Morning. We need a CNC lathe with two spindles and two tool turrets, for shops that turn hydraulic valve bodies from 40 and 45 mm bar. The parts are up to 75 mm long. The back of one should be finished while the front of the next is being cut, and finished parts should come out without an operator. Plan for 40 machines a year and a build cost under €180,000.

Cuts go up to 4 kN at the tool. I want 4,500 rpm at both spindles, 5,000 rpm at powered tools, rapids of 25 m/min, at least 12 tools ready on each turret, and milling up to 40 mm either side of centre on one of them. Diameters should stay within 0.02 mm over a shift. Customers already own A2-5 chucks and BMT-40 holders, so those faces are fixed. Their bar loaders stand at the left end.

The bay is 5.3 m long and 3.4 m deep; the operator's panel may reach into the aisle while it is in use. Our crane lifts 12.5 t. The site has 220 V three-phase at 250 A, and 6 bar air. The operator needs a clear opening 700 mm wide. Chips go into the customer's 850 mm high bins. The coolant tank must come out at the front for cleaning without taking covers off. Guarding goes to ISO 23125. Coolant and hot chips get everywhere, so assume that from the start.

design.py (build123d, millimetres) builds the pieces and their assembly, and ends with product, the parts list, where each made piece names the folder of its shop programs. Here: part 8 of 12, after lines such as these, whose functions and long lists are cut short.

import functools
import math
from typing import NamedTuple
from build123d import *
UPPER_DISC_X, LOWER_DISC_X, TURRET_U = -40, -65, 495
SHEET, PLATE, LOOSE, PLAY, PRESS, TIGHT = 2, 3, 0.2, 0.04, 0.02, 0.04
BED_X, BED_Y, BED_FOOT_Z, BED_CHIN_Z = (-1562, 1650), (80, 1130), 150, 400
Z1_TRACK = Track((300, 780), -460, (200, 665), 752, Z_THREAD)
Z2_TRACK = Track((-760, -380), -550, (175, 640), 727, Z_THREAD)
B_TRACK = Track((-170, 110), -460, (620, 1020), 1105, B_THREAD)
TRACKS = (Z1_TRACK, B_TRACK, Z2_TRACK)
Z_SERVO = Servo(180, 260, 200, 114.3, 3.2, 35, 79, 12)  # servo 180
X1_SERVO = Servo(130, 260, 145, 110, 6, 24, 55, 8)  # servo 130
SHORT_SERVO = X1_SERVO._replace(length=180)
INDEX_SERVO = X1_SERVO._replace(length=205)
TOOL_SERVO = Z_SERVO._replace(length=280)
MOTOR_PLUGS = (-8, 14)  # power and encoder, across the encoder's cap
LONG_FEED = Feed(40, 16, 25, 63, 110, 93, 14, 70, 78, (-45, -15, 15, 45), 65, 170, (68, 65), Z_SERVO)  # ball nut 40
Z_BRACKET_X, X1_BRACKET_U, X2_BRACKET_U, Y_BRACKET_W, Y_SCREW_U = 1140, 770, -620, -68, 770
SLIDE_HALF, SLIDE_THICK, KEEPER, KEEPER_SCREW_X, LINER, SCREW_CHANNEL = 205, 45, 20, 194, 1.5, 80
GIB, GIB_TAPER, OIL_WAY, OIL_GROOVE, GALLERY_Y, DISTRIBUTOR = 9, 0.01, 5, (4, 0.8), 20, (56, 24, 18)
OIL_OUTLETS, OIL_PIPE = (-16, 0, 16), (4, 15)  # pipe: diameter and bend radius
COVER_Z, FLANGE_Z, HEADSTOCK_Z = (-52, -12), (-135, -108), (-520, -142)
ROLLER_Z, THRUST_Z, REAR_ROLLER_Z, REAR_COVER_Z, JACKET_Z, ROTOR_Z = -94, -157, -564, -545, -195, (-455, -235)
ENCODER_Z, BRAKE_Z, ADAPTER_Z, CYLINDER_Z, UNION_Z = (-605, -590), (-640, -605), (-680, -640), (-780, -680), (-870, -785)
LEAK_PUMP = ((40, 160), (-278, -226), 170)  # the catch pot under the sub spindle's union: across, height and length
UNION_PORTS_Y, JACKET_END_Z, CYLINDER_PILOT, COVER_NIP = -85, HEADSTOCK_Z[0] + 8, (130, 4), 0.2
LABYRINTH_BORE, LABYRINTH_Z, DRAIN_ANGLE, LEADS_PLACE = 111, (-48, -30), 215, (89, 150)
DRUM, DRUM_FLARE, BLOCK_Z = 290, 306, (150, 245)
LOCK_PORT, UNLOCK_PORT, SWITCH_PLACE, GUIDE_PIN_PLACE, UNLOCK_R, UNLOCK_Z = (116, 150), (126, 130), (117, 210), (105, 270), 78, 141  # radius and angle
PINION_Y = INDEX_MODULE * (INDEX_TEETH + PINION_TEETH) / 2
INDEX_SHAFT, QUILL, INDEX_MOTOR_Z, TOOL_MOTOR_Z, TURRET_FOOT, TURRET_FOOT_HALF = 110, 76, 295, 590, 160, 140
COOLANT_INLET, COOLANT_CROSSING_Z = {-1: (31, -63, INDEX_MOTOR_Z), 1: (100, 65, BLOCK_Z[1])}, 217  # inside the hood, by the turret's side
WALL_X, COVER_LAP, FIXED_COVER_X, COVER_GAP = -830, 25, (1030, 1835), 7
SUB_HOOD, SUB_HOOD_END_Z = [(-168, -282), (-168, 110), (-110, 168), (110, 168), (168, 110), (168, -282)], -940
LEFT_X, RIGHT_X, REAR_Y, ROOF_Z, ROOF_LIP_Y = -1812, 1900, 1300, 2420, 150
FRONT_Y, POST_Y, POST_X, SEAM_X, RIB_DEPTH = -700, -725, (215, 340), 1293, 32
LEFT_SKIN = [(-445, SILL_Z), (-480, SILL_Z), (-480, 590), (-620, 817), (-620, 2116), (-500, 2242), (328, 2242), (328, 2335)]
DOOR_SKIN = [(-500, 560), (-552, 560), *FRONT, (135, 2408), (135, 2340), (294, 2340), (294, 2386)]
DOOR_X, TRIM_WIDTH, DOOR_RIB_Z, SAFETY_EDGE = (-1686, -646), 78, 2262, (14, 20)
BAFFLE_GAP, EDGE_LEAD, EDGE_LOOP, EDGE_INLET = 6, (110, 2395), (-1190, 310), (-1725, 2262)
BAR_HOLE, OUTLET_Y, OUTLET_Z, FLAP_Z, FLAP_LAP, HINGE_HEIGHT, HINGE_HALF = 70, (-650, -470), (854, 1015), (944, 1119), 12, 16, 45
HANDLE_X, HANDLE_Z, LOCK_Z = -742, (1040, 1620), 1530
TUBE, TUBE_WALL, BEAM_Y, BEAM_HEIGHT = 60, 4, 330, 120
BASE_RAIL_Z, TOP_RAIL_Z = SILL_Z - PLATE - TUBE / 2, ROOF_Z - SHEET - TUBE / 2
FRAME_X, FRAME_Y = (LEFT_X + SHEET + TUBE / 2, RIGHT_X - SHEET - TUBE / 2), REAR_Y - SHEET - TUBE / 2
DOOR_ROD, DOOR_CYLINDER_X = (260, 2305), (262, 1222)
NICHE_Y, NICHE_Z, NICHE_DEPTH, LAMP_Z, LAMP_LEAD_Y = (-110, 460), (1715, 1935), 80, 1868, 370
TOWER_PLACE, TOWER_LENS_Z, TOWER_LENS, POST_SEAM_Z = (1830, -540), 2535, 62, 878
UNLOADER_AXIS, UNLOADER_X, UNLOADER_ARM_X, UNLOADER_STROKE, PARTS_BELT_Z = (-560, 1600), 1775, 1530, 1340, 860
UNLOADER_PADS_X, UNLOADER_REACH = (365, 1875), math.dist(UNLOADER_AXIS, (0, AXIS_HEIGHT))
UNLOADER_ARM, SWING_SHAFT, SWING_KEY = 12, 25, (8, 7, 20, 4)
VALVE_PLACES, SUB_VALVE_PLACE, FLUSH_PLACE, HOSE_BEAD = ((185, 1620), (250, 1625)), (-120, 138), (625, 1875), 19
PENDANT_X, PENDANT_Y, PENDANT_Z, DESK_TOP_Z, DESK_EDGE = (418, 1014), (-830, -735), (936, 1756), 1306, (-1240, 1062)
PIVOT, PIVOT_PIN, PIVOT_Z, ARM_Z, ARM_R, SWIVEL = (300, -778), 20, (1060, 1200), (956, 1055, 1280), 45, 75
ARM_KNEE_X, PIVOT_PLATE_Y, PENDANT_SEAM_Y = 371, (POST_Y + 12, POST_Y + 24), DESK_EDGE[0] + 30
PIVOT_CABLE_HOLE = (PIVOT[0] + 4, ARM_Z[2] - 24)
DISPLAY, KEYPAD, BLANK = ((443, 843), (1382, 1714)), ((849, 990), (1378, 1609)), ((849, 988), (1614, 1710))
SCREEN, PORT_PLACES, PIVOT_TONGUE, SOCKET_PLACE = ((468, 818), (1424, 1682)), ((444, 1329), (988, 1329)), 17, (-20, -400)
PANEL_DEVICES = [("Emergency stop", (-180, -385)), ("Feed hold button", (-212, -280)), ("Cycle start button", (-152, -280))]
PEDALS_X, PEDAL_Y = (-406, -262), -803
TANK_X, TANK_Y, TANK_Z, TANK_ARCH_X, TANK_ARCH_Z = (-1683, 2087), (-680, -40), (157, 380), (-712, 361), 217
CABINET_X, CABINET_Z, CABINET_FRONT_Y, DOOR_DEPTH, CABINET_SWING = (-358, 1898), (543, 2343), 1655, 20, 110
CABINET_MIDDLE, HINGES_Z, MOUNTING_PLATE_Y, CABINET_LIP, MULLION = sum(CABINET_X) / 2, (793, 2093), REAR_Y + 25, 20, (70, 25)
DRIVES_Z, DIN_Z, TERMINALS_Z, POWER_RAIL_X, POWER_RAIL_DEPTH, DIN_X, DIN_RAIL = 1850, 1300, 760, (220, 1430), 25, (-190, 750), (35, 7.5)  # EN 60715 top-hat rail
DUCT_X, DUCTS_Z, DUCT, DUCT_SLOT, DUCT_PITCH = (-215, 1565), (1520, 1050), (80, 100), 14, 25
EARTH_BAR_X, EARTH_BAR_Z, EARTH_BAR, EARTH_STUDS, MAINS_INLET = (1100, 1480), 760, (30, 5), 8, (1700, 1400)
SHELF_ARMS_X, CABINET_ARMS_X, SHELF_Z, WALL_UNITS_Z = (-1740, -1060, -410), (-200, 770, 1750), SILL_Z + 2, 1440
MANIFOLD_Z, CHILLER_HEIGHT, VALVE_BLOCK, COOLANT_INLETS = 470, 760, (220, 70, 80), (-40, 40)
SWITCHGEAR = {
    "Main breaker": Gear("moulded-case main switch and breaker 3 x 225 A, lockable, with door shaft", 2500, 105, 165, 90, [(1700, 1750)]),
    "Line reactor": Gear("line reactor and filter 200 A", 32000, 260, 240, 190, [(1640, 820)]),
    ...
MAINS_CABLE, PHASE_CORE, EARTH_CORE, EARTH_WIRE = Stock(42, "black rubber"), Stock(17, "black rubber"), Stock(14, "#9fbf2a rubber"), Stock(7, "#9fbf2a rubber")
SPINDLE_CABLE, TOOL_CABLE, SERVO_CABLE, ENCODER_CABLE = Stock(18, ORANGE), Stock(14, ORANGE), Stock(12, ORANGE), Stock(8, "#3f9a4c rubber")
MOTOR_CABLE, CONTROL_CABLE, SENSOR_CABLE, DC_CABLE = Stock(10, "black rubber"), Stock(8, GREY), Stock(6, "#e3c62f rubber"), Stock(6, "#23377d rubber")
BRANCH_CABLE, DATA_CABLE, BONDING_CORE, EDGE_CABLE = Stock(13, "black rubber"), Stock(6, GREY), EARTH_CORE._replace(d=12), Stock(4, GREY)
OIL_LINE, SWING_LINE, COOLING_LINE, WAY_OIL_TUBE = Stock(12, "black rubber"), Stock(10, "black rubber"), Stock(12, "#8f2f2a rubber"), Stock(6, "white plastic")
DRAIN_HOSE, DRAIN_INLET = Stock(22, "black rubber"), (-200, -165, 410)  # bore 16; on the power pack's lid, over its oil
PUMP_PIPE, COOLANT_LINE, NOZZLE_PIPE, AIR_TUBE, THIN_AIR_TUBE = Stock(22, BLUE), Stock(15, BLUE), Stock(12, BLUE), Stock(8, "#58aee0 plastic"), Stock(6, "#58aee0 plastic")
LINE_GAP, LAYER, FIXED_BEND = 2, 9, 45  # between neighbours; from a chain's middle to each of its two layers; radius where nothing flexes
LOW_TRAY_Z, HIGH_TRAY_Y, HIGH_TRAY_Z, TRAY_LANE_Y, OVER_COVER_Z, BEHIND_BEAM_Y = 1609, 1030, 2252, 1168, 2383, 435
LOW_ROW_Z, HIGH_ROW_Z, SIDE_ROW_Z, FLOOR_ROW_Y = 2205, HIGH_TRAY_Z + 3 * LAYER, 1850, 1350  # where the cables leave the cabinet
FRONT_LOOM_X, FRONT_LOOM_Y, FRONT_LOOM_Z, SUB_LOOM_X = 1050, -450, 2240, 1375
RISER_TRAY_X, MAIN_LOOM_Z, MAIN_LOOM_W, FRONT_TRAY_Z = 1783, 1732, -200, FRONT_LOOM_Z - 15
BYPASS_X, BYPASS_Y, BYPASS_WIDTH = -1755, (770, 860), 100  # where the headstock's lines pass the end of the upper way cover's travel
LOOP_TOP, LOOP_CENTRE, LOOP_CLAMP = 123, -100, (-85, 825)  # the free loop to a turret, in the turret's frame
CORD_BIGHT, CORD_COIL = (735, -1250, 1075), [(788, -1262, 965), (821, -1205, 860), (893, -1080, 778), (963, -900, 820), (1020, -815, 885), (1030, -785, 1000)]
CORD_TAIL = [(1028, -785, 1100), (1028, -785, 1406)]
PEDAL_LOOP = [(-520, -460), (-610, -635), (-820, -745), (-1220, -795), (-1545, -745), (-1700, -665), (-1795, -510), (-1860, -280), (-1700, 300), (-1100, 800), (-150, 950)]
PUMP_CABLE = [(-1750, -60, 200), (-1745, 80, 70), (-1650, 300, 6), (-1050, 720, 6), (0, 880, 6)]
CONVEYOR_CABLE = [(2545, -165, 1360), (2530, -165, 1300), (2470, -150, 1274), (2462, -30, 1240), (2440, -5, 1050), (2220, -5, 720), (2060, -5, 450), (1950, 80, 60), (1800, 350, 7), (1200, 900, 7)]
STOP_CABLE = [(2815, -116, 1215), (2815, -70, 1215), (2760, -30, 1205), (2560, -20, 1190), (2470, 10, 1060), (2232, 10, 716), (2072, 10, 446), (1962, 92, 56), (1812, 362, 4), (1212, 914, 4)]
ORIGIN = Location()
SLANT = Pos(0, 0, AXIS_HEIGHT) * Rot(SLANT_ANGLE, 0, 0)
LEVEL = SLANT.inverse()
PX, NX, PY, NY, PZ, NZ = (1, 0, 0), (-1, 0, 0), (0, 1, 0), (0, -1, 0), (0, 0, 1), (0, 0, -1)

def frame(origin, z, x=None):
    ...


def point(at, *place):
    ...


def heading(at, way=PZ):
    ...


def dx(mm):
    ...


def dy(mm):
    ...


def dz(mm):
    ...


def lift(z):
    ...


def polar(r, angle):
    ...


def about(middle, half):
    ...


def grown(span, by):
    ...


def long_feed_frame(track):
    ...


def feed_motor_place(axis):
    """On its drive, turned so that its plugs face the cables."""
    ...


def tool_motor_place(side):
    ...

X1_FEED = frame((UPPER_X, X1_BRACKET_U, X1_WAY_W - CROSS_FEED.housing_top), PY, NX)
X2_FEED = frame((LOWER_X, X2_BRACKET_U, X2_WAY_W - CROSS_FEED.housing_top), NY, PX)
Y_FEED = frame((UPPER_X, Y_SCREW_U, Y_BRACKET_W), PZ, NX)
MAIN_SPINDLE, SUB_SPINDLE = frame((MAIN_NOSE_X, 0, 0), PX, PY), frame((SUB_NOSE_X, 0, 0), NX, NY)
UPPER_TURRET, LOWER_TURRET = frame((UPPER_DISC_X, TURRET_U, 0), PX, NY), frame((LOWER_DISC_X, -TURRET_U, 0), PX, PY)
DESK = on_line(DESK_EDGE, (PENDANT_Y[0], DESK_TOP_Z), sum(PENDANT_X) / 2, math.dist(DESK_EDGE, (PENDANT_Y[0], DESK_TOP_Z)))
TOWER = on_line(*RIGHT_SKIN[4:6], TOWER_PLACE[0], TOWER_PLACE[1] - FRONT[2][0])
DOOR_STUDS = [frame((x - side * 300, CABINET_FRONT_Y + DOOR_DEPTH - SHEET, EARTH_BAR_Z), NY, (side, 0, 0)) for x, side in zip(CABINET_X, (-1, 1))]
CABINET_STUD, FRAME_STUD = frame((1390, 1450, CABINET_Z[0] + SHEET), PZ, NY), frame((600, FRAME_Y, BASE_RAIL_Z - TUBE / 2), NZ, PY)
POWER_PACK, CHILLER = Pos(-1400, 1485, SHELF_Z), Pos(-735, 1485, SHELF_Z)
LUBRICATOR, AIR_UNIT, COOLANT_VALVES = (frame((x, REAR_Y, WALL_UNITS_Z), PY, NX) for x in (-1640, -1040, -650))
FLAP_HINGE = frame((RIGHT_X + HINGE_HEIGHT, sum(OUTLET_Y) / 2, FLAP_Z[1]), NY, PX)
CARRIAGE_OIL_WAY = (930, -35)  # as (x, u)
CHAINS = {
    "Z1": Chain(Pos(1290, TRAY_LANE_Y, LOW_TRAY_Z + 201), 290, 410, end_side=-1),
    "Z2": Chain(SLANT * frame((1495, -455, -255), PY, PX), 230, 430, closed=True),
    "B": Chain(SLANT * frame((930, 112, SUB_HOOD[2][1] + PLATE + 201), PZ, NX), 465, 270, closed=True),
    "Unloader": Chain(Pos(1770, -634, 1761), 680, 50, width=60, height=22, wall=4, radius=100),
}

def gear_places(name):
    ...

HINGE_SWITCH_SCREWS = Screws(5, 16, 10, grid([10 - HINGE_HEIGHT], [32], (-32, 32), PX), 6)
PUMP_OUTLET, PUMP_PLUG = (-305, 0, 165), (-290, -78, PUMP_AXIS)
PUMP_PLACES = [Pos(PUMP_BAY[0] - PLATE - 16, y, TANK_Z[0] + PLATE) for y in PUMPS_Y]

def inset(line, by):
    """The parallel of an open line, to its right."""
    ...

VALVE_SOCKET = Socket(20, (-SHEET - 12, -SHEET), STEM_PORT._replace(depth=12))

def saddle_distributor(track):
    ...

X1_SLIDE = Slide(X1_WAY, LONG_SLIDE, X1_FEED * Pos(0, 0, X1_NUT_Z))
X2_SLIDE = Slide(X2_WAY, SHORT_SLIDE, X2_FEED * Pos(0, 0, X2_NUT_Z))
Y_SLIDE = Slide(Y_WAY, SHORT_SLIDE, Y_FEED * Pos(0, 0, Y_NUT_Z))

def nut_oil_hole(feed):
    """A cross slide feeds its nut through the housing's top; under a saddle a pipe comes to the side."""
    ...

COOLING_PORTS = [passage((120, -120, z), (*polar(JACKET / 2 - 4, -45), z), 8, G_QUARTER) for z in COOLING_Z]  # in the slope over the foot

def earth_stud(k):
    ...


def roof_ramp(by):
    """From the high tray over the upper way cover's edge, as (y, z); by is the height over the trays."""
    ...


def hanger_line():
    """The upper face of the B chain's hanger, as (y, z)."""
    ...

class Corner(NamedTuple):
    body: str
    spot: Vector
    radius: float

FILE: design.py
class Route:
    """One cable, pipe or hose: straight runs with a bend at each corner. Oil and coolant run in steel pipe where they lie still, and in hose through chains and loops."""
    # ties and end fittings are left off

    def __init__(self, name, stock):
        self.name, self.stock, self.corners = name, stock, []

    def last(self, at=ORIGIN):
        return (at.inverse() * Pos(self.corners[-1].spot)).position

    def to(self, *spots, body="frame", at=ORIGIN, radius=FIXED_BEND):
        """Goes on through these places; a coordinate that is SAME stays as it was."""
        for spot in spots:
            if SAME in tuple(spot):
                spot = [old if new is SAME else new for old, new in zip(self.last(at), spot)]
            self.corners.append(Corner(body, (at * Pos(*spot)).position, max(radius, 3 * self.stock.d)))
        return self

    def drawn(self):
        legs = [b.spot - a.spot for a, b in zip(self.corners, self.corners[1:])]
        wanted = [0, *[c.radius * math.tan(math.radians(a.get_angle(b)) / 2) for c, a, b in zip(self.corners[1:], legs, legs[1:])], 0]
        shares = [1, *[min(1, leg.length / max(a + b, 1)) for leg, a, b in zip(legs, wanted, wanted[1:])], 1]
        through = []
        for k, corner in enumerate(self.corners):
            back = wanted[k] * min(shares[k:k + 2])
            into, out = legs[max(k - 1, 0)].normalized(), legs[min(k, len(legs) - 1)].normalized()
            bend = [(corner.spot - into * back, into), (corner.spot + out * back, out)]
            if back > 2 * FIXED_BEND:
                bend.insert(1, (corner.spot + (out - into).normalized() * back * math.tan(math.radians(into.get_angle(out)) / 4), (into + out).normalized()))
            for spot, way in bend:
                if not through or (spot - Vector(through[-1][1])).length > 1:
                    through.append([corner.body, [round(v, 2) for v in spot], [round(v, 4) for v in way]])
        return {"d": self.stock.d, "finish": self.stock.finish, "through": through}


SAME = None


def lanes(loom):
    """How far each line of a flat loom lies from its middle."""
    edge = -sum(route.stock.d + LINE_GAP for route in loom) / 2
    for route in loom:
        yield edge + (route.stock.d + LINE_GAP) / 2
        edge += route.stock.d + LINE_GAP


def lay(loom, across, *spots, layer=(0, 0, 0), skip=0, **how):
    """Lays lines side by side, but for the first few that have left. On the first run they spread along across, shifted to one layer."""
    middle = [Vector(*[last if value is SAME else value for last, value in zip(loom[-1].last(how.get("at", ORIGIN)), spot)]) for spot in spots]
    ways = [(b - a).normalized() for a, b in zip(middle, middle[1:])]
    for route, lane in list(zip(loom, lanes(loom)))[skip:]:
        offset = Vector(across).normalized() * lane + Vector(layer) * LAYER
        route.to([SAME if given is SAME else value for given, value in zip(spots[0], middle[0] + offset)], **how)
        for spot, before, after in zip(middle[1:], ways, [*ways[1:], *ways[-1:]]):
            mitred = offset - before * (offset.dot(after) / (1 + before.dot(after)))
            route.to(tuple(spot + mitred), **how)
            offset = mitred - after * mitred.dot(after)


def u_turn(loom, across, layer, first, second, radius, body, at, skip=0):
    """Half a circle between two runs, drawn as its two corners; layer is 1 for the outer one."""
    over = (Vector(second) - Vector(first)).normalized()
    for route, lane in list(zip(loom, lanes(loom)))[skip:]:
        side = Vector(across) * lane
        ahead = Vector(first) + side - route.last(at)
        out = (ahead - over * ahead.dot(over)).normalized()
        route.to(*[tuple(Vector(spot) + side + (out + over * end) * layer * LAYER) for spot, end in ((first, -1), (second, 1))], body=body, at=at, radius=radius + layer * LAYER)


def through_chain(name, loom, across, layer, moving):
    """From the chain's standing end to its moving end. The B chain lies on the sub spindle's hood, and its free end stands."""
    chain = CHAINS[name]
    (start, end), up, host = ((chain.free, chain.lying), -1, moving) if name == "B" else ((chain.lying, chain.free), 1, "frame")
    r = up * chain.radius
    lay(loom, across, (-start, 0, -r), layer=dz(-up * layer), at=chain.at)
    u_turn(loom, across, layer, (chain.radius, 0, -r), (chain.radius, 0, r), chain.radius, host, chain.at)
    lay(loom, across, (-end, 0, r), layer=dz(up * layer), at=chain.at, body=moving)


def terminal(name, along, edge, depth=40, copy=0):
    """A place in the upper (edge 1) or lower (-1) face of a unit in the cabinet."""
    return tuple(point(gear_places(name)[copy], -along, edge * SWITCHGEAR[name].height / 2, depth))


def from_drive(motor, stock, drive_name, copy, along, hand=1, row=LOW_ROW_Z):
    """A motor's power and encoder cable, from their drive out through the cabinet's back; hand is -1 for a loom that leaves to the right."""
    return [Route(f"{motor} {what}", kind).to(terminal(drive_name, hand * (along + shift), 1, 90, copy), (SAME, SAME, row))
            for what, kind, shift in (("power", stock, 9), ("encoder", ENCODER_CABLE, -9))]


def from_controller(name, stock, socket, exit_x=None, row=HIGH_ROW_Z):
    """Out through the cabinet's back over its socket, or along the drives to where its loom leaves."""
    route = Route(name, stock).to(terminal("Controller", 16 * socket - 112, 1, 24 + 8 * (socket % 5)))
    if exit_x:
        route.to((SAME, SAME, 2195 - 8 * socket), (exit_x, SAME, SAME))
    return route.to((SAME, SAME, row))


def safety_input(k):
    return terminal("Safety relay", DUCT_PITCH * (k // 2 - 1), 1, 70 + 14 * (k % 2))


def from_safety_relay(name, k, socket):
    """Up past the controller, and out over one of its spare sockets."""
    exit_x, _, _ = terminal("Controller", 16 * socket - 112, 1)
    return Route(name, SENSOR_CABLE).to(safety_input(k), (SAME, SAME, 2030 + 16 * k), (exit_x, SAME, SAME), (SAME, SAME, HIGH_ROW_Z))


def from_unit(name, stock, port, level):
    """Up from a service unit, to pass the rear panel at its loom's level."""
    return Route(name, stock).to(port, (SAME, SAME, level))


def oil_port(k):
    return point(POWER_PACK, 26 + 16 * k, 25 * (-1) ** k, MANIFOLD_Z)


def way_oil_port(k):
    return point(LUBRICATOR, 40 - 20 * k, 75, 90)


def air_port(k):
    return point(AIR_UNIT, 60 - 18 * k, 100, 60)


def chiller_port(k):
    return point(CHILLER, 30 * k - 170, -125, CHILLER_HEIGHT)


def coolant_outlet(k):
    return point(COOLANT_VALVES, 90 - 36 * k, VALVE_BLOCK[1] / 2, 55)


def into_motor(pair, servo, at, body, run=45):
    for route, y in zip(pair, MOTOR_PLUGS):
        route.to(*[(servo.square / 2 + out, y, servo.length - 15) for out in (run, 0)], body=body, at=at)


def turret_lines(which, copy, hand, level):
    """Cables and pipes for one turret, each from its source to the rear wall."""
    between = SWITCHGEAR["Servo drive"].places[copy][0] - 21 * hand
    cables = [from_controller(f"{which} lock switch", SENSOR_CABLE, 12 - copy, between, LOW_ROW_Z), *from_drive(f"{which} index", SERVO_CABLE, "Servo drive", copy, -42, hand),
              *from_drive(f"{which} tool", TOOL_CABLE, "Servo drive", 3 + copy, 0, hand)]
    pipes = [*[from_unit(f"{which} {part} way oil", WAY_OIL_TUBE, way_oil_port(2 * copy + k), level) for k, part in enumerate(("saddle", "slide"))],
             *[from_unit(f"{which} {move} oil", OIL_LINE, oil_port(2 * copy + k), level) for k, move in enumerate(("lock", "unlock"))],
             from_unit(f"{which} turret coolant", COOLANT_LINE, coolant_outlet(4 + copy), level)]
    return cables, pipes


def onto_turret(cables, pipes, turret, side, body):
    """From the clamp on the tool motor to the motors, the lock and the coolant passage."""
    how = {"body": body, "at": SLANT * turret}
    (switch, *index), tool, (_, way_oil, lock, unlock, coolant) = cables[-5:-2], cables[-2:], pipes
    for route, y in zip(tool, MOTOR_PLUGS):
        plug = point(tool_motor_place(side), TOOL_SERVO.square / 2, y, TOOL_SERVO.length - 15)
        route.to((plug[0], SAME, SAME), plug, **how)
    for k, (route, y) in enumerate(zip(index, MOTOR_PLUGS)):
        x, plug = 100 - 11 * (k if side < 0 else 1 - k), (INDEX_SERVO.square / 2, PINION_Y + y, INDEX_MOTOR_Z + INDEX_SERVO.length - 15)
        route.to((x, side * (LOOP_TOP + LAYER + max(100 - x, 0)), SAME), **how)
        if side < 0:  # over the spine
            route.to((SAME, SAME, plug[2] + 60 * k), *[(SAME, plug[1], SAME)] * k, **how)
        route.to((x, *plug[1:]), plug, **how)
    for k, (route, place, end) in enumerate(((lock, LOCK_PORT, INDEX_MOTOR_Z), (unlock, UNLOCK_PORT, INDEX_MOTOR_Z), (switch, SWITCH_PLACE, BLOCK_Z[0] + 45))):
        x, y = polar(*place)
        route.to((14 * k - 35, SAME, SAME), (SAME, SAME, 650), (16 * k - 97, SAME, 560), **how)
        if y * side < 0:  # through the window in the spine
            route.to((SAME, SAME, 450 + 32 * k), (SAME, y, SAME), **how)
        else:
            route.to((SAME, SAME, 430), (x, y, 350), **how)
        route.to((x, y, INDEX_MOTOR_Z + 10), (x, y, end), **how)
    x, y, z = COOLANT_INLET[side]
    coolant.to((0, SAME, SAME), (SAME, SAME, 775), (40, SAME, 705), *([(SAME, SAME, 560), (x, y, 440)] if side < 0 else [(x, y, 620)]), (x, y, z), **how)
    x, y, z = point(turret.inverse() * (Y_SLIDE if side < 0 else X2_SLIDE).distributor, DISTRIBUTOR[0] / 2 + 6, 0, DISTRIBUTOR[2] / 2)
    way_oil.to((-50, SAME, SAME), (SAME, SAME, z), (-175, SAME, SAME), *[(SAME, y, SAME)] * (side > 0), (x, y, z), radius=20, **how)


def saddle_inlet(track):
    return point(saddle_distributor(track), DISTRIBUTOR[0] / 2 + 6, 0, DISTRIBUTOR[2] / 2)


def loop_x(cables, turret):
    """Where a turret's loop lies, so that the loom's last two cables meet the tool motor's plugs."""
    return point(turret, 0, 0, TOOL_MOTOR_Z + TOOL_SERVO.length - 15)[0] - sum(list(lanes(cables))[-2:]) / 2


def upper_slide_lines():
    """Through the Z1 chain behind the bed, into the upper hood, and in a free loop to the turret."""
    lying, free = (point(CHAINS["Z1"].at, 0, 0, z)[2] for z in about(0, CHAINS["Z1"].radius))
    turret, pipes = turret_lines("upper", 0, 1, lying - LAYER)
    cables = [*from_drive("X1", SERVO_CABLE, "Servo drive", 0, 42), *from_drive("Y", SERVO_CABLE, "Servo drive", 0, 3), *turret]
    lay(cables, PY, *[(x, 1180, z) for x, z in ((SAME, LOW_ROW_Z), (-20, LOW_ROW_Z), (-20, lying + LAYER), (500, lying + LAYER))])  # down beyond the tow arm's travel
    lay(pipes, PY, (SAME, TRAY_LANE_Y, lying - LAYER))
    x, low = loop_x(cables, UPPER_TURRET), -235
    radius = (LOOP_TOP - low) / 2
    far = TURRET_U - LOOP_CENTRE + radius
    for loom, layer, skip in ((cables, 1, 2), (pipes, -1, 1)):
        through_chain("Z1", loom, PY, -layer, "z1 axis")
        inside = [point(SLANT, *spot) for spot in ((610, 1150, -150), (610, 860, -150), (x, 860, -150), (x, 860, -335), (x, 310, -335), (x, 310, low), (x, 385, low))]
        lay(loom, PY, (750, TRAY_LANE_Y, free), (610, TRAY_LANE_Y, free), (610, TRAY_LANE_Y, inside[0][2]), *inside, layer=dz(-layer), skip=skip, body="z1 axis")
        u_turn(loom, PX, layer, (x, far, low), (x, far, LOOP_TOP), radius, "y axis", SLANT, skip)
    onto_turret(cables, pipes, UPPER_TURRET, -1, "y axis")
    for route, x in zip(cables[:2], (700, 680)):
        route.to((x, SAME, SAME), body="z1 axis")
    into_motor(cables[:2], X1_SERVO, SLANT * X1_FEED * feed_motor_place("x1 axis"), "z1 axis")
    for route, x in zip(cables[2:4], (-28, -16)):
        route.to((x, SAME, SAME), (SAME, SAME, 680), body="y axis", at=SLANT * UPPER_TURRET)
    into_motor(cables[2:4], SHORT_SERVO, SLANT * Y_FEED * feed_motor_place("y axis"), "x1 axis", 80)
    x, u, w = saddle_inlet(Z1_TRACK)
    pipes[0].to((507, SAME, SAME), body="z1 axis", radius=20).to((SAME, 1050, w), (SAME, u, w), (x, u, w), body="z1 axis", at=SLANT, radius=20)
    start, end = (point(slide.distributor, side * (DISTRIBUTOR[0] / 2 + 6), 0, DISTRIBUTOR[2] / 2) for slide, side in ((Y_SLIDE, -1), (X1_SLIDE, 1)))
    link = Route("X1 slide way oil", WAY_OIL_TUBE).to(start, (SAME, SAME, -55), (700, SAME, SAME), body="y axis", at=SLANT, radius=20)
    link.to((SAME, 830, SAME), (*end[:1], SAME, end[2]), end, body="x1 axis", at=SLANT, radius=90)
    return [*cables, *pipes, link]


def lower_slide_lines():
    """Round the bed's right end, through the Z2 chain over the lower way cover, and in a free loop under the hood to the turret."""
    level, low_z, riser_x = LOW_TRAY_Z - 24, 640, RISER_TRAY_X + 8 + LAYER
    turret, pipes = turret_lines("lower", 1, -1, level)
    cables = [*from_drive("X2", SERVO_CABLE, "Servo drive", 1, 3, -1), *turret]
    chain, x = CHAINS["Z2"], loop_x(cables, LOWER_TURRET)
    start, lying, low = point(LEVEL * chain.at, -chain.lying - 5, 0, -chain.radius)
    radius = (LOOP_TOP - low) / 2
    far = LOOP_CENTRE - TURRET_U - radius
    for loom, layer, skip, y, z in ((cables, 1, 2, 1060, LOW_ROW_Z), (pipes, -1, 1, TRAY_LANE_Y, level)):
        lay(loom, PY, (SAME, y, z), *[(riser_x - layer * LAYER, *spot) for spot in ((y, z), (y, low_z), (800, low_z))])
        lay(loom, NZ, (riser_x, 300, low_z), (riser_x, 200, low_z), (1862, 0, low_z), (1862, -360, low_z), (1760, -360, low_z), layer=dx(-layer))
        lay(loom, NZ, (1400, lying - 110, low), (start - 55, lying - 110, low), (start - 55, lying, low), (start, lying, low), layer=dy(layer), at=SLANT)
        through_chain("Z2", loom, PY, layer, "z2 axis")
        lay(loom, (0, -1, -1), (960, -295, low), layer=(0, 0.7 * layer, -0.7 * layer), body="z2 axis", at=SLANT)  # a quarter turn in the tow duct
        lay(loom, NY, (860, -295, low), (x, -295, low), (x, -395, low), layer=dz(-layer), body="z2 axis", at=SLANT)
        u_turn(loom, PX, layer, (x, far, low), (x, far, LOOP_TOP), radius, "x2 axis", SLANT, skip)
    onto_turret(cables, pipes, LOWER_TURRET, 1, "x2 axis")
    for route, u in zip((*cables[:2], pipes[0]), (-878, -896, -862)):
        route.to((SAME, u, SAME), (620, SAME, SAME), body="z2 axis", at=SLANT)
    into_motor(cables[:2], SHORT_SERVO, SLANT * X2_FEED * feed_motor_place("x2 axis"), "z2 axis")
    x, u, w = saddle_inlet(Z2_TRACK)
    pipes[0].to((520, SAME, SAME), (SAME, SAME, w), (SAME, u, w), (x, u, w), body="z2 axis", at=SLANT, radius=20)
    return [*cables, *pipes]


def long_axis_lines():
    """Down past the bed's right end to the three servos under the way covers."""
    cables = [route for axis, along in (("Z1", -42), ("B", 0), ("Z2", 42)) for route in from_drive(axis, SERVO_CABLE, "Servo drive", 2, along)[::-1]]
    x, lane = RISER_TRAY_X - PLATE - 7, TRAY_LANE_Y - 20
    lay(cables, PY, (SAME, lane, LOW_ROW_Z), (x, lane, LOW_ROW_Z), (x, lane, 2000), (x, 1000, 1800), (x, 1000, 1700))
    for k, track in enumerate(TRACKS):
        pair, motor = cables[2 * k:2 * k + 2][::-1], SLANT * long_feed_frame(track) * feed_motor_place("z1 axis")
        for route, y in zip(pair, MOTOR_PLUGS):
            _, *beside = point(motor, Z_SERVO.square / 2 + 37, y, Z_SERVO.length - 15)
            route.to((SAME, SAME, beside[1]), (SAME, *beside))
        into_motor(pair, Z_SERVO, motor, "frame", 37)
    return cables


def spindle_lines(which, copy, level, row):
    power, encoder = from_drive(f"{which} spindle", SPINDLE_CABLE, "Spindle drive", copy, 20 * copy, row=row)
    switches = from_controller(f"{which} chuck switches", (SENSOR_CABLE, CONTROL_CABLE)[copy], 13 - 3 * copy, power.last().X + 20, row)
    jobs = ("clamp", "unclamp", *["pumped leak"] * copy, "brake")
    return [encoder, power, switches], [*[from_unit(f"{which} {job} oil", OIL_LINE, oil_port(4 + 4 * copy + k), level) for k, job in enumerate(jobs)],
                                        *[from_unit(f"{which} cooling {way}", COOLING_LINE, chiller_port(2 * copy + k), level) for k, way in enumerate(("feed", "return"))]]


def onto_spindle(cables, pipes, spindle, body):
    """The lines come from behind, under the chuck cylinder."""
    how = {"body": body, "at": SLANT * spindle}
    (encoder, power, switches), union, brake, cooling = cables, pipes[:2], pipes[-3], pipes[-2:]
    for route, z in zip((*union, switches), (UNION_Z[0] + 24, *[sum(UNION_Z) / 2] * 2)):
        route.to((SAME, SAME, z), (SAME, UNION_PORTS_Y, SAME), **how)
    x, y = polar(*LEADS_PLACE)
    power.to((SAME, SAME, -760), (x, SAME, REAR_COVER_Z - 55), (x, y, SAME), (x, y, ROTOR_Z[0] - 40), **how)
    encoder.to((SAME, SAME, -780), (-100, -170, -680), (SAME, SAME, -572), (95, SAME, SAME), (SAME, -18, SAME), **how)
    brake.to((SAME, SAME, -720), (125, -90, SAME), (SAME, 118, SAME), (SAME, SAME, -590), (38, SAME, SAME), **how)
    for route, port, out in zip(cooling, COOLING_PORTS, (38, 53)):
        x, y, z = point(port.at, 0, 0, out)
        route.to((SAME, SAME, -690), (x, y, -570), (x, y, z), point(port.at), **how)


def main_drain():
    """From the union's lowest corner it falls all the way, 350 in all: between the way covers, past the bed's end, and into the power pack."""
    x, u, w = point(MAIN_SPINDLE, -80, UNION_PORTS_Y + 17, UNION_Z[1] - 24)
    inlet = point(POWER_PACK, *DRAIN_INLET)
    route = Route("main leak oil", DRAIN_HOSE).to((x, u, w), (x, -170, w), (inlet[0], -240, -120), (SAME, SAME, -340), at=SLANT)
    return route.to((inlet[0], FRAME_Y - 70, inlet[2]), inlet)


def sub_drain(pumped):
    """The union's lowest corner drains into the catch pot; the pump's lead comes from the union's switch box."""
    how, (across, (low, top), _), z = {"body": "b axis", "at": SLANT * SUB_SPINDLE}, LEAK_PUMP, UNION_Z[1] - 24
    pumped.to((SAME, SAME, SUB_HOOD_END_Z + 55), (SAME, top, SAME), **how)
    return [Route("sub leak oil", DRAIN_HOSE).to((64, UNION_PORTS_Y, z), (SAME, top, SAME), **how),
            Route("leak oil pump", DC_CABLE).to((-32, UNION_PORTS_Y, z), (SAME, (low + top) / 2, SAME), (across[0], SAME, SAME), radius=20, **how)]


def door_edge_line(route):
    """Up behind the upper way cover, in a rolling loop on top of the left panel, and along the door's roof to its leading edge."""
    (y, z), low, high, x = EDGE_LEAD, LEFT_SKIN[5][1] + EDGE_CABLE.d / 2, DOOR_SKIN[6][1] - 10, DOOR_X[0] + 25
    side, inlet = EDGE_INLET
    route.to((-1440, SAME, SAME), (SAME, SAME, inlet), (side, SAME, SAME)).to((SAME, EDGE_LOOP[1], SAME), radius=15).to((side + 80, SAME, SAME), (side + 160, SAME, low))
    route.to((EDGE_LOOP[0], SAME, SAME), (SAME, SAME, high), radius=(high - low) / 2)
    route.to((x, SAME, SAME), (SAME, y, SAME), (SAME, SAME, z), (DOOR_X[1], SAME, SAME), body="door", radius=20)


def main_spindle_lines():
    """Round the left end of the upper way cover's travel, to the headstock, the lamp, the nozzles in the wall and the door."""
    level, ridge, row = MAIN_LOOM_Z + 28, (1000, MAIN_LOOM_Z), LOW_ROW_Z + 22  # its row passes over the upper slide's cables
    cables, pipes = spindle_lines("main", 0, level, row)
    lamp = from_controller("lamp", DC_CABLE, 14, 265, row)
    edge = Route("door's safety edge", EDGE_CABLE).to(safety_input(3), (SAME, SAME, row))
    lay([lamp, *cables], NY, (SAME, 1075, row), *[(-200, *spot) for spot in ((1075, row), (1075, 2080), (ridge[0], 1900), ridge)], (-1300, *ridge))
    edge.to((SAME, 1102, row), (-200, SAME, SAME), (SAME, SAME, 2075), (SAME, ridge[0] + 27, 1895), (SAME, SAME, ridge[1]))
    door_edge_line(edge)
    for loom, (*start, z), x, u in ((cables, (-1400, ridge[0] - 4, ridge[1]), -1725, -68), (pipes, (SAME, TRAY_LANE_Y, level), -1660, 75.5)):
        end, past = point(SLANT, x, u, MAIN_LOOM_W), BYPASS_Y[0] + 20
        lay(loom, NY, (*start, z), (BYPASS_X, start[1], z), (BYPASS_X, past, z), (x, past - 95, z), (x, end[1] + z - end[2], z), end, (-1580, *end[1:]))
    onto_spindle(cables, pipes, MAIN_SPINDLE, "frame")
    lamp.to((-1480, SAME, SAME), (SAME, SAME, LAMP_Z), (EDGE_INLET[0], SAME, SAME), (SAME, LAMP_LEAD_Y, SAME), (WALL_X - NICHE_DEPTH, SAME, SAME))
    nozzles = [from_unit(f"{name} coolant", NOZZLE_PIPE, coolant_outlet(k), level + 18) for k, name in enumerate(("long hose", "short hose", "flush nozzle"))]
    lay(nozzles, NY, *[(*spot, level + 18) for spot in ((SAME, TRAY_LANE_Y), (BYPASS_X, TRAY_LANE_Y), (BYPASS_X, BYPASS_Y[0]), (-1500, BYPASS_Y[0]))])
    for route, x, (y, z) in zip(nozzles, (-1440, -1420, -1400), (*VALVE_PLACES, FLUSH_PLACE)):
        route.to((x, SAME, SAME), (SAME, y, z), (WALL_X + VALVE_SOCKET.span[0], y, z))
    return [*cables, *pipes, main_drain(), lamp, edge, *nozzles]


def over_the_cover(x, under):
    """From the high tray, over the upper way cover's edge, and down behind the top beam."""
    return [(x, 1010, HIGH_TRAY_Z + 2 * LAYER), *[(x, *spot) for spot in roof_ramp(2 * LAYER)], (x, BEHIND_BEAM_Y, OVER_COVER_Z), (x, BEHIND_BEAM_Y, under)]


def up_to_high_tray(pipes, level, y, riser_x, x):
    z = HIGH_TRAY_Z + LAYER
    lay(pipes, PY, (SAME, y, level), (riser_x, y, level), (riser_x, y, z), (x, y, z), (x, 1012, z))

def sub_spindle_lines():
    """Under the roof and down the hanger to the B chain on the sub spindle's hood, then in at the hood's end."""
    level, chain = 1670, CHAINS["B"]
    cables, unit_pipes = spindle_lines("sub", 1, level, HIGH_ROW_Z)
    pipes = [from_unit("sub carriage way oil", WAY_OIL_TUBE, way_oil_port(4), level), *unit_pipes, from_unit("sub spindle coolant", COOLANT_LINE, coolant_outlet(3), level)]
    up_to_high_tray(pipes, level, 1180, -460, SUB_LOOM_X)
    under, (_, y, z) = hanger_line()[1][1] - 24, point(chain.at, 0, 0, chain.radius)
    _, u, w = point(LEVEL * chain.at, 0, 0, -chain.radius)
    for loom, layer, inside in ((cables, 1, 68), (pipes, -1, -80)):
        lay(loom, PX, *over_the_cover(SUB_LOOM_X, under), (SUB_LOOM_X, y + under - z, under), (SUB_LOOM_X, y, z), (1240, y, z), layer=dz(layer))
        through_chain("B", loom, PY, layer, "b axis")
        x = 1476 - layer * LAYER
        lay(loom, NY, (1405, u, w - layer * LAYER), (x, u, w - layer * LAYER), (x, u, 90), (x, inside, -100), (x, inside, -200), (1400, inside, -200), body="b axis", at=SLANT)
    onto_spindle(cables, unit_pipes, SUB_SPINDLE, "b axis")
    pipes[-1].to((SAME, SAME, -780), (SAME, SUB_VALVE_PLACE[1], SAME), (*SUB_VALVE_PLACE, SAME), (*SUB_VALVE_PLACE, HEADSTOCK_Z[1]), body="b axis", at=SLANT * SUB_SPINDLE)
    (x, u), inlet = CARRIAGE_OIL_WAY, saddle_inlet(B_TRACK)
    pipes[0].to((1200, SAME, SAME), (1060, u, -285), (x - 4, u, SAME), (SAME, u, inlet[2]), (inlet[0] + 25, *inlet[1:]), inlet, body="b axis", at=SLANT, radius=18)
    return [*cables, *pipes, *sub_drain(unit_pipes[2])]


def front_lines():
    """Under the roof to the door cylinder, the control station, the unloader, the parts belt and the tower."""
    level, (y, z) = 1692, UNLOADER_AXIS
    station_cables = [from_controller("display", CONTROL_CABLE, 0), from_controller("switch panel", CONTROL_CABLE, 1), from_safety_relay("emergency stop", 0, 2), from_safety_relay("door switch", 1, 3)]
    arm_sensors, tower, slide_sensors, belt = (from_controller(name, stock, 4 + k) for k, (name, stock) in enumerate((
        ("swing sensors", SENSOR_CABLE), ("signal tower", DC_CABLE), ("unloader sensors", SENSOR_CABLE), ("parts conveyor", DC_CABLE))))
    flap, door_sensors = from_safety_relay("outlet flap", 2, 8), from_controller("door sensors", SENSOR_CABLE, 9)
    swing = [from_unit(f"swing oil {k + 1}", SWING_LINE, oil_port(12 + k), level) for k in range(2)]
    grip, slide, door = ([from_unit(f"{name} air {k + 1}", stock, air_port(2 * valve + k), level) for k in range(2)]
                         for valve, (name, stock) in enumerate((("gripper", THIN_AIR_TUBE), ("unloader", AIR_TUBE), ("door", AIR_TUBE))))
    cables, pipes = [*station_cables, arm_sensors, tower, slide_sensors, belt, flap, door_sensors], [*swing, *grip, *slide, *door]
    lay(cables, PY, (SAME, 1120, HIGH_ROW_Z), (FRONT_LOOM_X, 1120, HIGH_ROW_Z), (FRONT_LOOM_X, 1012, HIGH_ROW_Z))
    up_to_high_tray(pipes, level, 1085, -490, FRONT_LOOM_X)
    for loom, layer in ((cables, 1), (pipes, -1)):
        lay(loom, PX, *over_the_cover(FRONT_LOOM_X, FRONT_LOOM_Z), (FRONT_LOOM_X, BEAM_Y, FRONT_LOOM_Z), layer=dz(layer))
    for route, shift in zip((*door, door_sensors), (-14, 0, 14)):
        route.to((SAME, DOOR_ROD[0] + shift, SAME), (DOOR_CYLINDER_X[1] - 15, SAME, SAME), (SAME, SAME, DOOR_ROD[1] - 27))

    display, panel, stop, door_switch = station_cables
    post_x, (hole_x, hole_z), floor = 290, PIVOT_CABLE_HOLE, sum(ARM_Z[:2]) / 2
    on_tray = FRONT_LOOM_Z - LAYER
    lay(station_cables, NY, *[(x, FRONT_LOOM_Y, height) for x, height in ((SAME, FRONT_LOOM_Z + LAYER), (930, FRONT_LOOM_Z + LAYER), (830, on_tray), (post_x, on_tray))],
        (post_x, -620, on_tray), (post_x, -690, 2160), (post_x, -690, 1900))
    door_switch.to((SAME, -705, 1800), (POST_X[0] + 25, SAME, 1680), (SAME, SAME, LOCK_Z + 55))
    lay(station_cables[:3], PX, (hole_x, -674, 1400), (hole_x, -674, hole_z), (hole_x, PIVOT_PLATE_Y[0], hole_z), radius=24)
    knee = ARM_KNEE_X - 26
    lay(station_cables[:3], PX, (hole_x, PIVOT[1] + ARM_R, hole_z), (hole_x, PIVOT[1], hole_z), (knee + 8, PIVOT[1], hole_z), (knee, PIVOT[1], floor),
        (PENDANT_X[0] + 30, PIVOT[1], floor), body="pendant", radius=24)
    display.to((520, SAME, SAME), (SAME, SAME, DISPLAY[1][0] + 15), body="pendant")
    panel.to((700, SAME, SAME), body="pendant")
    stop.to((560, SAME, SAME), (SAME, SAME, floor + 45), body="pendant", radius=20)
    for route, place in ((panel, (0, -150)), (stop, PANEL_DEVICES[0][1])):
        route.to((*place, -90), (*place, -38 if route is panel else -18), body="pendant", at=DESK)
    below = DISPLAY[1][0] + 15
    inner = [Route("data port", DATA_CABLE).to((x, PENDANT_Y[0] + 20, port_z), (SAME, -780, SAME), (socket, SAME, SAME), (SAME, SAME, below), body="pendant")
             for (x, port_z), socket in zip(PORT_PLACES, (490, 760))]
    for name, (across, down) in PANEL_DEVICES[1:]:
        inner.append(Route(name.lower(), DC_CABLE).to((across, down, -18), (SAME, SAME, -62), (SAME, down + 45, SAME), (SAME, SAME, -38), body="pendant", at=DESK, radius=20))

    carried = [*swing, *grip, arm_sensors]
    x, lane, lying = point(CHAINS["Unloader"].at, -CHAINS["Unloader"].lying - 60, 0, -CHAINS["Unloader"].radius)
    for route in carried:
        route.to((SAME, -605, SAME), (SAME, FRONT_Y + RIB_DEPTH / 2, 2135), (SAME, SAME, 1825))  # down the panel, clear of the chain's free run
    lay(carried, PY, (x, lane, 1735), (x, lane, lying), (x + 50, lane, lying))
    through_chain("Unloader", carried, PY, 0, "unloader")
    free = lying + 2 * CHAINS["Unloader"].radius
    lay(carried, PY, (1715, lane, free), (1655, lane, free), (1655, -540, free), (1655, -540, 1795), (1795, -540, 1685), (1795, -540, z + 40), body="unloader")
    for k, side in enumerate((-1, 1)):  # from the hollow swing shaft along the arm
        inner.append(Route(f"gripper tube {k + 1}", THIN_AIR_TUBE).to((UNLOADER_ARM_X + 6, y + 5 * side, z + SWING_SHAFT / 2), (SAME, SAME, z + UNLOADER_REACH - 20), body="unloader arm"))
    for route, way in zip((tower, *slide, slide_sensors, belt, flap), (TOWER_PLACE[1], -510, -498, -486, -420, -408)):
        route.to((SAME, way, SAME), (1150, SAME, SAME), (1240, SAME, on_tray))
    tower.to((TOWER_PLACE[0], SAME, SAME), point(TOWER))
    for k, route in enumerate((*slide, slide_sensors)):
        route.to((1850, SAME, SAME), (SAME, SAME, z + 14 - 14 * k), (SAME, FRONT_Y + RIB_DEPTH + 40, SAME))
    belt.to((RIGHT_X - SHEET - 4, SAME, SAME), (SAME, SAME, 1100), (1850, SAME, 1000), (SAME, SAME, PARTS_BELT_Z + 35), (SAME, y + 80, SAME))  # down the end wall
    socket = point(FLAP_HINGE, -HINGE_HEIGHT, HINGE_SWITCH_SCREWS.places[0].position.Y, 0)
    flap.to((RIGHT_X - 25, SAME, SAME), (SAME, SAME, socket[2])).to((SAME, *socket[1:]), socket, radius=20)
    return [*cables, *pipes, *inner]


def service_lines():
    """Out through the cabinet's side to the units on the shelf; and the pumps' pipes to the coolant manifold."""
    routes = []
    motors = (("chiller", point(CHILLER, 200, 0, CHILLER_HEIGHT)), ("power pack", point(POWER_PACK, -110, 0, 650)), ("lubricator", point(LUBRICATOR, 66, 75, 0)))
    safe = (("safe 24 V for the swing valve", point(POWER_PACK, 0, 0, 440)), ("safe 24 V for the dump, unloader and door valves", point(AIR_UNIT, -42, 100, 0)))
    starts = [*[(MOTOR_CABLE, terminal("Starter bank", 25 * k - 125, -1, 20 + 14 * k)) for k in range(3)], *[(SENSOR_CABLE, terminal("Safety relay", -25 * k, -1, 62 + 11 * k)) for k in range(2)]]
    for (name, end), (stock, start) in zip(motors + safe, starts):
        route = Route(name, stock).to(start, (SAME, SAME, DUCTS_Z[1]), (CABINET_X[0] + 55, SAME, SAME), (SAME, SAME, SIDE_ROW_Z))
        routes.append(route.to((end[0], SAME, SAME), (SAME, SAME, end[2])))
    for k, (name, end) in enumerate((("oil valves", point(POWER_PACK, 0, 0, 440)), ("air valves", point(AIR_UNIT, -60, 100, 0)), ("coolant valves", point(COOLANT_VALVES, -81, 22, 0)))):
        start = point(gear_places("Controller")[0], SWITCHGEAR["Controller"].width / 2, SIDE_ROW_Z - DRIVES_Z, 84 + 12 * k)
        routes.append(Route(name, CONTROL_CABLE).to(start, (end[0], SAME, SAME), (SAME, SAME, end[2])))
    for k, (pump, inlet) in enumerate(zip(PUMP_PLACES[::-1], COOLANT_INLETS)):  # hoses from the couplings at the tank's left end
        route = Route(f"pump pipe {k + 1}", PUMP_PIPE).to(point(pump, *PUMP_OUTLET), (TANK_X[0] - 20 - 28 * k, SAME, SAME), (SAME, 20, SAME), (SAME, SAME, BASE_RAIL_Z + TUBE / 2 + 12 + 25 * k))
        routes.append(route.to((SAME, 1175 + 25 * k, SAME), (point(COOLANT_VALVES, -inlet, 0, 0)[0], SAME, SAME), (SAME, SAME, WALL_UNITS_Z), (SAME, REAR_Y, SAME)))
    return routes


def cabinet_lines():
    """The mains from the gland to the supply module, the control circuits through the ducts, and the earth."""
    gland = (*MAINS_INLET, CABINET_Z[1] - 40)
    routes = [Route("mains", MAINS_CABLE).to((*MAINS_INLET, ROOF_Z), gland)]
    for k, pole in enumerate((-35, 0, 35)):
        inlet, module = terminal("Main breaker", pole, 1), terminal("Supply module", pole, -1, 130)
        routes += [Route(f"L{k + 1} in", PHASE_CORE).to((gland[0] + pole / 3, *gland[1:]), (SAME, SAME, 2200), (*inlet[:2], 2000), inlet),
                   Route(f"L{k + 1} to contactor", PHASE_CORE).to(terminal("Main breaker", pole, -1), terminal("Contactor", pole, 1)),
                   Route(f"L{k + 1} to reactor", PHASE_CORE).to(terminal("Contactor", pole, -1), terminal("Line reactor", 60 + pole, 1)),
                   Route(f"L{k + 1} to supply module", PHASE_CORE).to(terminal("Line reactor", pole - 70, 1, 120), (SAME, module[1], 1300 + pole), (module[0], SAME, SAME), module)]
    rail_z = DRIVES_Z - 212
    links = (("branch feed", BRANCH_CABLE, terminal("Main breaker", -18, -1, 18), terminal("Branch breakers", 50, 1, 18)),
             ("feed of the starters' contactor", MOTOR_CABLE, terminal("Branch breakers", 25, -1), terminal("Starter bank", -150, -1)),
             ("coil of the starters' contactor", SENSOR_CABLE, terminal("Safety relay", 25, -1, 54), terminal("Starter bank", -160, -1, 54)),
             ("safe 24 V for the coils of conveyor and pumps", DC_CABLE, terminal("Safety relay", 25, 1, 66), terminal("Starter bank", -50, 1, 66)),
             ("24 V supply's feed", MOTOR_CABLE, terminal("Branch breakers", -25, -1), terminal("Control supply", 0, -1)),
             ("24 V to the controller", DC_CABLE, terminal("Control supply", -25, 1), terminal("Controller", -50, -1)),
             ("24 V to the safety relay", DC_CABLE, terminal("Control supply", 25, 1, 20), terminal("Safety relay", -25, 1, 20)),
             ("24 V to the drives and brakes", DC_CABLE, terminal("Control supply", 0, 1, 7), (250, MOUNTING_PLATE_Y + 7, rail_z)),
             ("drive bus", ENCODER_CABLE, terminal("Controller", 100, -1, 14), (225, MOUNTING_PLATE_Y + 14, rail_z)),
             ("torque off", SENSOR_CABLE, terminal("Safety relay", 25, 1, 21), (275, MOUNTING_PLATE_Y + 21, rail_z)),
             ("contactor coil", DC_CABLE, terminal("Safety relay", 25, 1, 75), terminal("Contactor", -50, 1, 75)),
             ("safety state", SENSOR_CABLE, terminal("Safety relay", 0, 1, 45), terminal("Controller", 75, -1, 45)),
             ("starters' coils", CONTROL_CABLE, terminal("Controller", 50, -1, 58), terminal("Starter bank", 0, 1, 58)))
    for name, stock, start, end in links:
        z = DUCTS_Z[0] if start[2] > DIN_Z else DIN_Z - 150
        routes.append(Route(name, stock).to(start, *[(SAME, SAME, z), (*end[:2], z)] * (start[0] != end[0]), end, radius=30))
    routes += [Route(f"starter {k + 4} to its terminals", MOTOR_CABLE).to(terminal("Starter bank", 25 * k, -1, 25), (SAME, SAME, TERMINALS_Z + 25)) for k in range(3)]
    routes.append(Route("pedals' terminals", CONTROL_CABLE).to(terminal("Controller", -100, -1, 80), (SAME, SAME, DUCTS_Z[1]), (500, SAME, SAME), (SAME, SAME, 950),
                                                              (SAME, FLOOR_ROW_Y, 850), terminal("Terminal rail", 0, 1, 25)))
    routes.append(Route("conveyor's stop button", SENSOR_CABLE).to(terminal("Safety relay", 25, -1, 10), (SAME, SAME, DUCTS_Z[1]), (650, SAME, SAME), (SAME, SAME, TERMINALS_Z + 25)))
    cooler = Route("cabinet cooler", MOTOR_CABLE).to(terminal("Branch breakers", 0, -1), (SAME, SAME, 1120), (SAME, 1500, SAME), (CABINET_X[0] + 60, SAME, SAME))
    routes.append(cooler.to((SAME, CABINET_FRONT_Y - 26, 1450), (210, SAME, SAME), (SAME, SAME, 1650), (SAME, CABINET_FRONT_Y + DOOR_DEPTH, SAME), body="cooler door"))

    def earth(name, stock, k, edge):
        x, y, z = earth_stud(k)
        routes.append(Route(f"{name} earth", stock).to((x, y + 14, z + 12 * edge)))
        return routes[-1]

    earth("mains", EARTH_CORE, 7, -1).to((SAME, SAME, 660), (1815, SAME, SAME), (SAME, SAME, 2050), (gland[0], gland[1] - 12, 2220), (SAME, SAME, gland[2]))
    earth("drives'", BONDING_CORE, 0, 1).to((SAME, SAME, 850), (SAME, MOUNTING_PLATE_Y + 32, 950), (SAME, SAME, rail_z - 60), (SAME, MOUNTING_PLATE_Y + 14, rail_z))
    earth("terminals'", EARTH_WIRE, 1, -1).to((SAME, SAME, 690), (950, SAME, SAME), (SAME, SAME, TERMINALS_Z - 25))
    x, y, z = point(FRAME_STUD, 26, 0, 7)
    earth("enclosure frame's", EARTH_WIRE, 2, -1).to((SAME, SAME, 672), (x, FLOOR_ROW_Y, SAME), (SAME, SAME, z), (x, y, z))
    earth("bed's", BONDING_CORE, 3, -1).to((SAME, SAME, 652), (625, FLOOR_ROW_Y, SAME), (SAME, SAME, 400), (SAME, BED_Y[1], SAME))
    x, y, z = point(CABINET_STUD, 26, 0, 7)
    earth("cabinet's", EARTH_WIRE, 6, -1).to((SAME, SAME, z), (x, y, z))
    for k, door, stud in zip((4, 5), ("cooler door", "isolator door"), DOOR_STUDS):
        strap = earth(f"{door}'s", EARTH_WIRE, k, -1).to((SAME, SAME, 620), (SAME, 1520, CABINET_Z[0] + SHEET + 4), (point(stud, 160, 0, 0)[0], SAME, SAME))
        strap.to((160, 0, 40), (80, 0, 7), (26, 0, 7), body=door, at=stud)
    return routes


def all_routes():
    return [*upper_slide_lines(), *lower_slide_lines(), *long_axis_lines(), *main_spindle_lines(), *sub_spindle_lines(), *front_lines(), *service_lines(), *cabinet_lines()]


def crossings(at, x, y):
    """Diameter and place of each line that crosses an oblong in the plane z = 0 of a frame."""
    plane = Plane(at)
    for line in cable_list():
        spots = [Vector(*[(Vector(spot) - plane.origin).dot(way) for way in (plane.x_dir, plane.y_dir, plane.z_dir)]) for _, spot, _ in line["through"]]
        for a, b in zip(spots, spots[1:]):
            if (a.Z > 0.01) != (b.Z > 0.01):
                hit = a + (b - a) * (a.Z / (a.Z - b.Z))
                if x[0] < hit.X < x[1] and y[0] < hit.Y < y[1]:
                    yield line["d"], (round(hit.X, 1), round(hit.Y, 1))


def cable(d, body, points, finish="black rubber", at=ORIGIN):
    spots = [Vector(p) for p in points]
    ways = [((c - b).normalized() if c != b else Vector()) + ((b - a).normalized() if b != a else Vector()) for a, b, c in zip(spots[:1] + spots, spots, spots[1:] + spots[-1:])]
    return {"d": d, "finish": finish, "through": [[body, point(at, *p), heading(at, way.normalized())] for p, way in zip(spots, ways)]}


def coil(points, radius, pitch):
    line = Edge.make_spline([Vector(p) for p in points])
    count = 4 * round(line.length / pitch)
    return [point(frame(line @ (k / count), tuple(line % (k / count))), *polar(radius, 90 * k), 0) for k in range(count + 1)]


def to_terminals(k, side=-1):
    """Out between the bed's rear feet, and up through the cabinet's floor"""
    x = 475 + 25 * k
    return [(x + 380 * side, FLOOR_ROW_Y - 220, 7), (x + 170 * side, FLOOR_ROW_Y - 10 * k, 7), (x + 25 * side, FLOOR_ROW_Y, 120),
            *[(x, FLOOR_ROW_Y, z) for z in (300, 400, CABINET_Z[0], TERMINALS_Z - 25)]]


def oil_pipe(body, corners, at):
    """A nylon tube along straight runs, with a bend at each corner."""
    spots = [Vector(p) for p in corners]
    runs = [(a, b, (b - a).normalized()) for a, b in zip(spots, spots[1:])]
    ends = [(p, way) for a, b, way in runs for p in (a + way * OIL_PIPE[1] * (a != spots[0]), b - way * OIL_PIPE[1] * (b != spots[-1]))]
    return {"d": OIL_PIPE[0], "finish": "white plastic", "through": [[body, point(at, *p), heading(at, way)] for p, way in ends]}


def saddle_oil_pipes(track, body):
    """From the distributor to the inner end of each guide block, and to the nut housing"""
    (x, u, w), outlet = point(saddle_distributor(track), 0, 0, DISTRIBUTOR[2] / 2), DISTRIBUTOR[1] / 2 + 6
    nut = point(long_feed_frame(track) * lift(track.nut_x - Z_BRACKET_X) * nut_oil_hole(LONG_FEED).at)
    lane, last = nut[1] + 22, x + OIL_OUTLETS[-1]
    ways = [[(last, u + outlet, w), (last, lane, w), (last + 40, lane, w), (last + 80, lane, nut[2]), (nut[0], lane, nut[2]), nut]]
    for side, rail in zip((-1, 1), track.rails_u):
        for start, end in zip(OIL_OUTLETS, grown(track.blocks_x, -70)):
            ways.append([(x + start, u + side * outlet, w), (x + start, rail, w), (end, rail, w)])
    return [oil_pipe(body, way, SLANT) for way in ways]


def slide_oil_pipes(slide, body):
    """From the distributor to the galleries for both ways and the ball nut"""
    x, y, z = point(slide.at.inverse() * slide.distributor, 0, 0, DISTRIBUTOR[2] / 2)
    pipes = []
    for k, (outlet, port) in enumerate(zip(OIL_OUTLETS, sorted(z for _, z in slide.oil_points))):
        top, out = y + 38 + 6 * (k % 2), x + 34 * slide.side
        way = [(x, y + DISTRIBUTOR[1] / 2 + 6, z + outlet), (x, top, z + outlet), (out, top, port), (out, y, port), (slide.side * SLIDE_HALF, y, port)]
        pipes.append(oil_pipe(body, way, SLANT * slide.at))
    return pipes


@functools.cache
def cable_list():
    lines = [cable(5, "pendant", [point(DESK, *SOCKET_PLACE, 34), point(DESK, *SOCKET_PLACE, 48), CORD_BIGHT, *coil(CORD_COIL, 7, 13), *CORD_TAIL]),
             cable(14, "frame", CONVEYOR_CABLE + to_terminals(4, 1)), cable(SENSOR_CABLE.d, "frame", STOP_CABLE + to_terminals(6.5, 1), SENSOR_CABLE.finish)]
    for k, (pedal, pump) in enumerate(zip(PEDALS_X, PUMP_PLACES)):
        loop = [(x, y, 6) for x, y in inset(PEDAL_LOOP, 14 * k - 14)]
        lines.append(cable(10, "frame", [(pedal, PEDAL_Y + 230, 25), (pedal - 10, PEDAL_Y + 290 + 60 * k, 12), *loop, *to_terminals(k)]))
        lead = [(*beside, z) for beside, (_, _, z) in zip(inset(PUMP_CABLE, 16 * k - 16), PUMP_CABLE)]
        x, y, z = point(pump, *PUMP_PLUG)
        lines.append(cable(12, "frame", [(x, y, z), (TANK_X[0] - 10, y, z), (lead[0][0], y + 65, z - 10), *lead, *to_terminals(2 + k)]))
    for track, body in zip(TRACKS, ("z1 axis", "b axis", "z2 axis")):
        lines += saddle_oil_pipes(track, body)
    for slide, body in ((X1_SLIDE, "x1 axis"), (Y_SLIDE, "y axis"), (X2_SLIDE, "x2 axis")):
        lines += slide_oil_pipes(slide, body)
    return lines + [route.drawn() for route in all_routes()]


# ================================================================ putting it together
PLACES, BODIES, JOINS, ORDER = {}, {"frame": []}, [], []
JOINTS, COUPLES, DRIVES, LOOPS, STOPS, FOLLOWERS = [], [], [], [], [], []
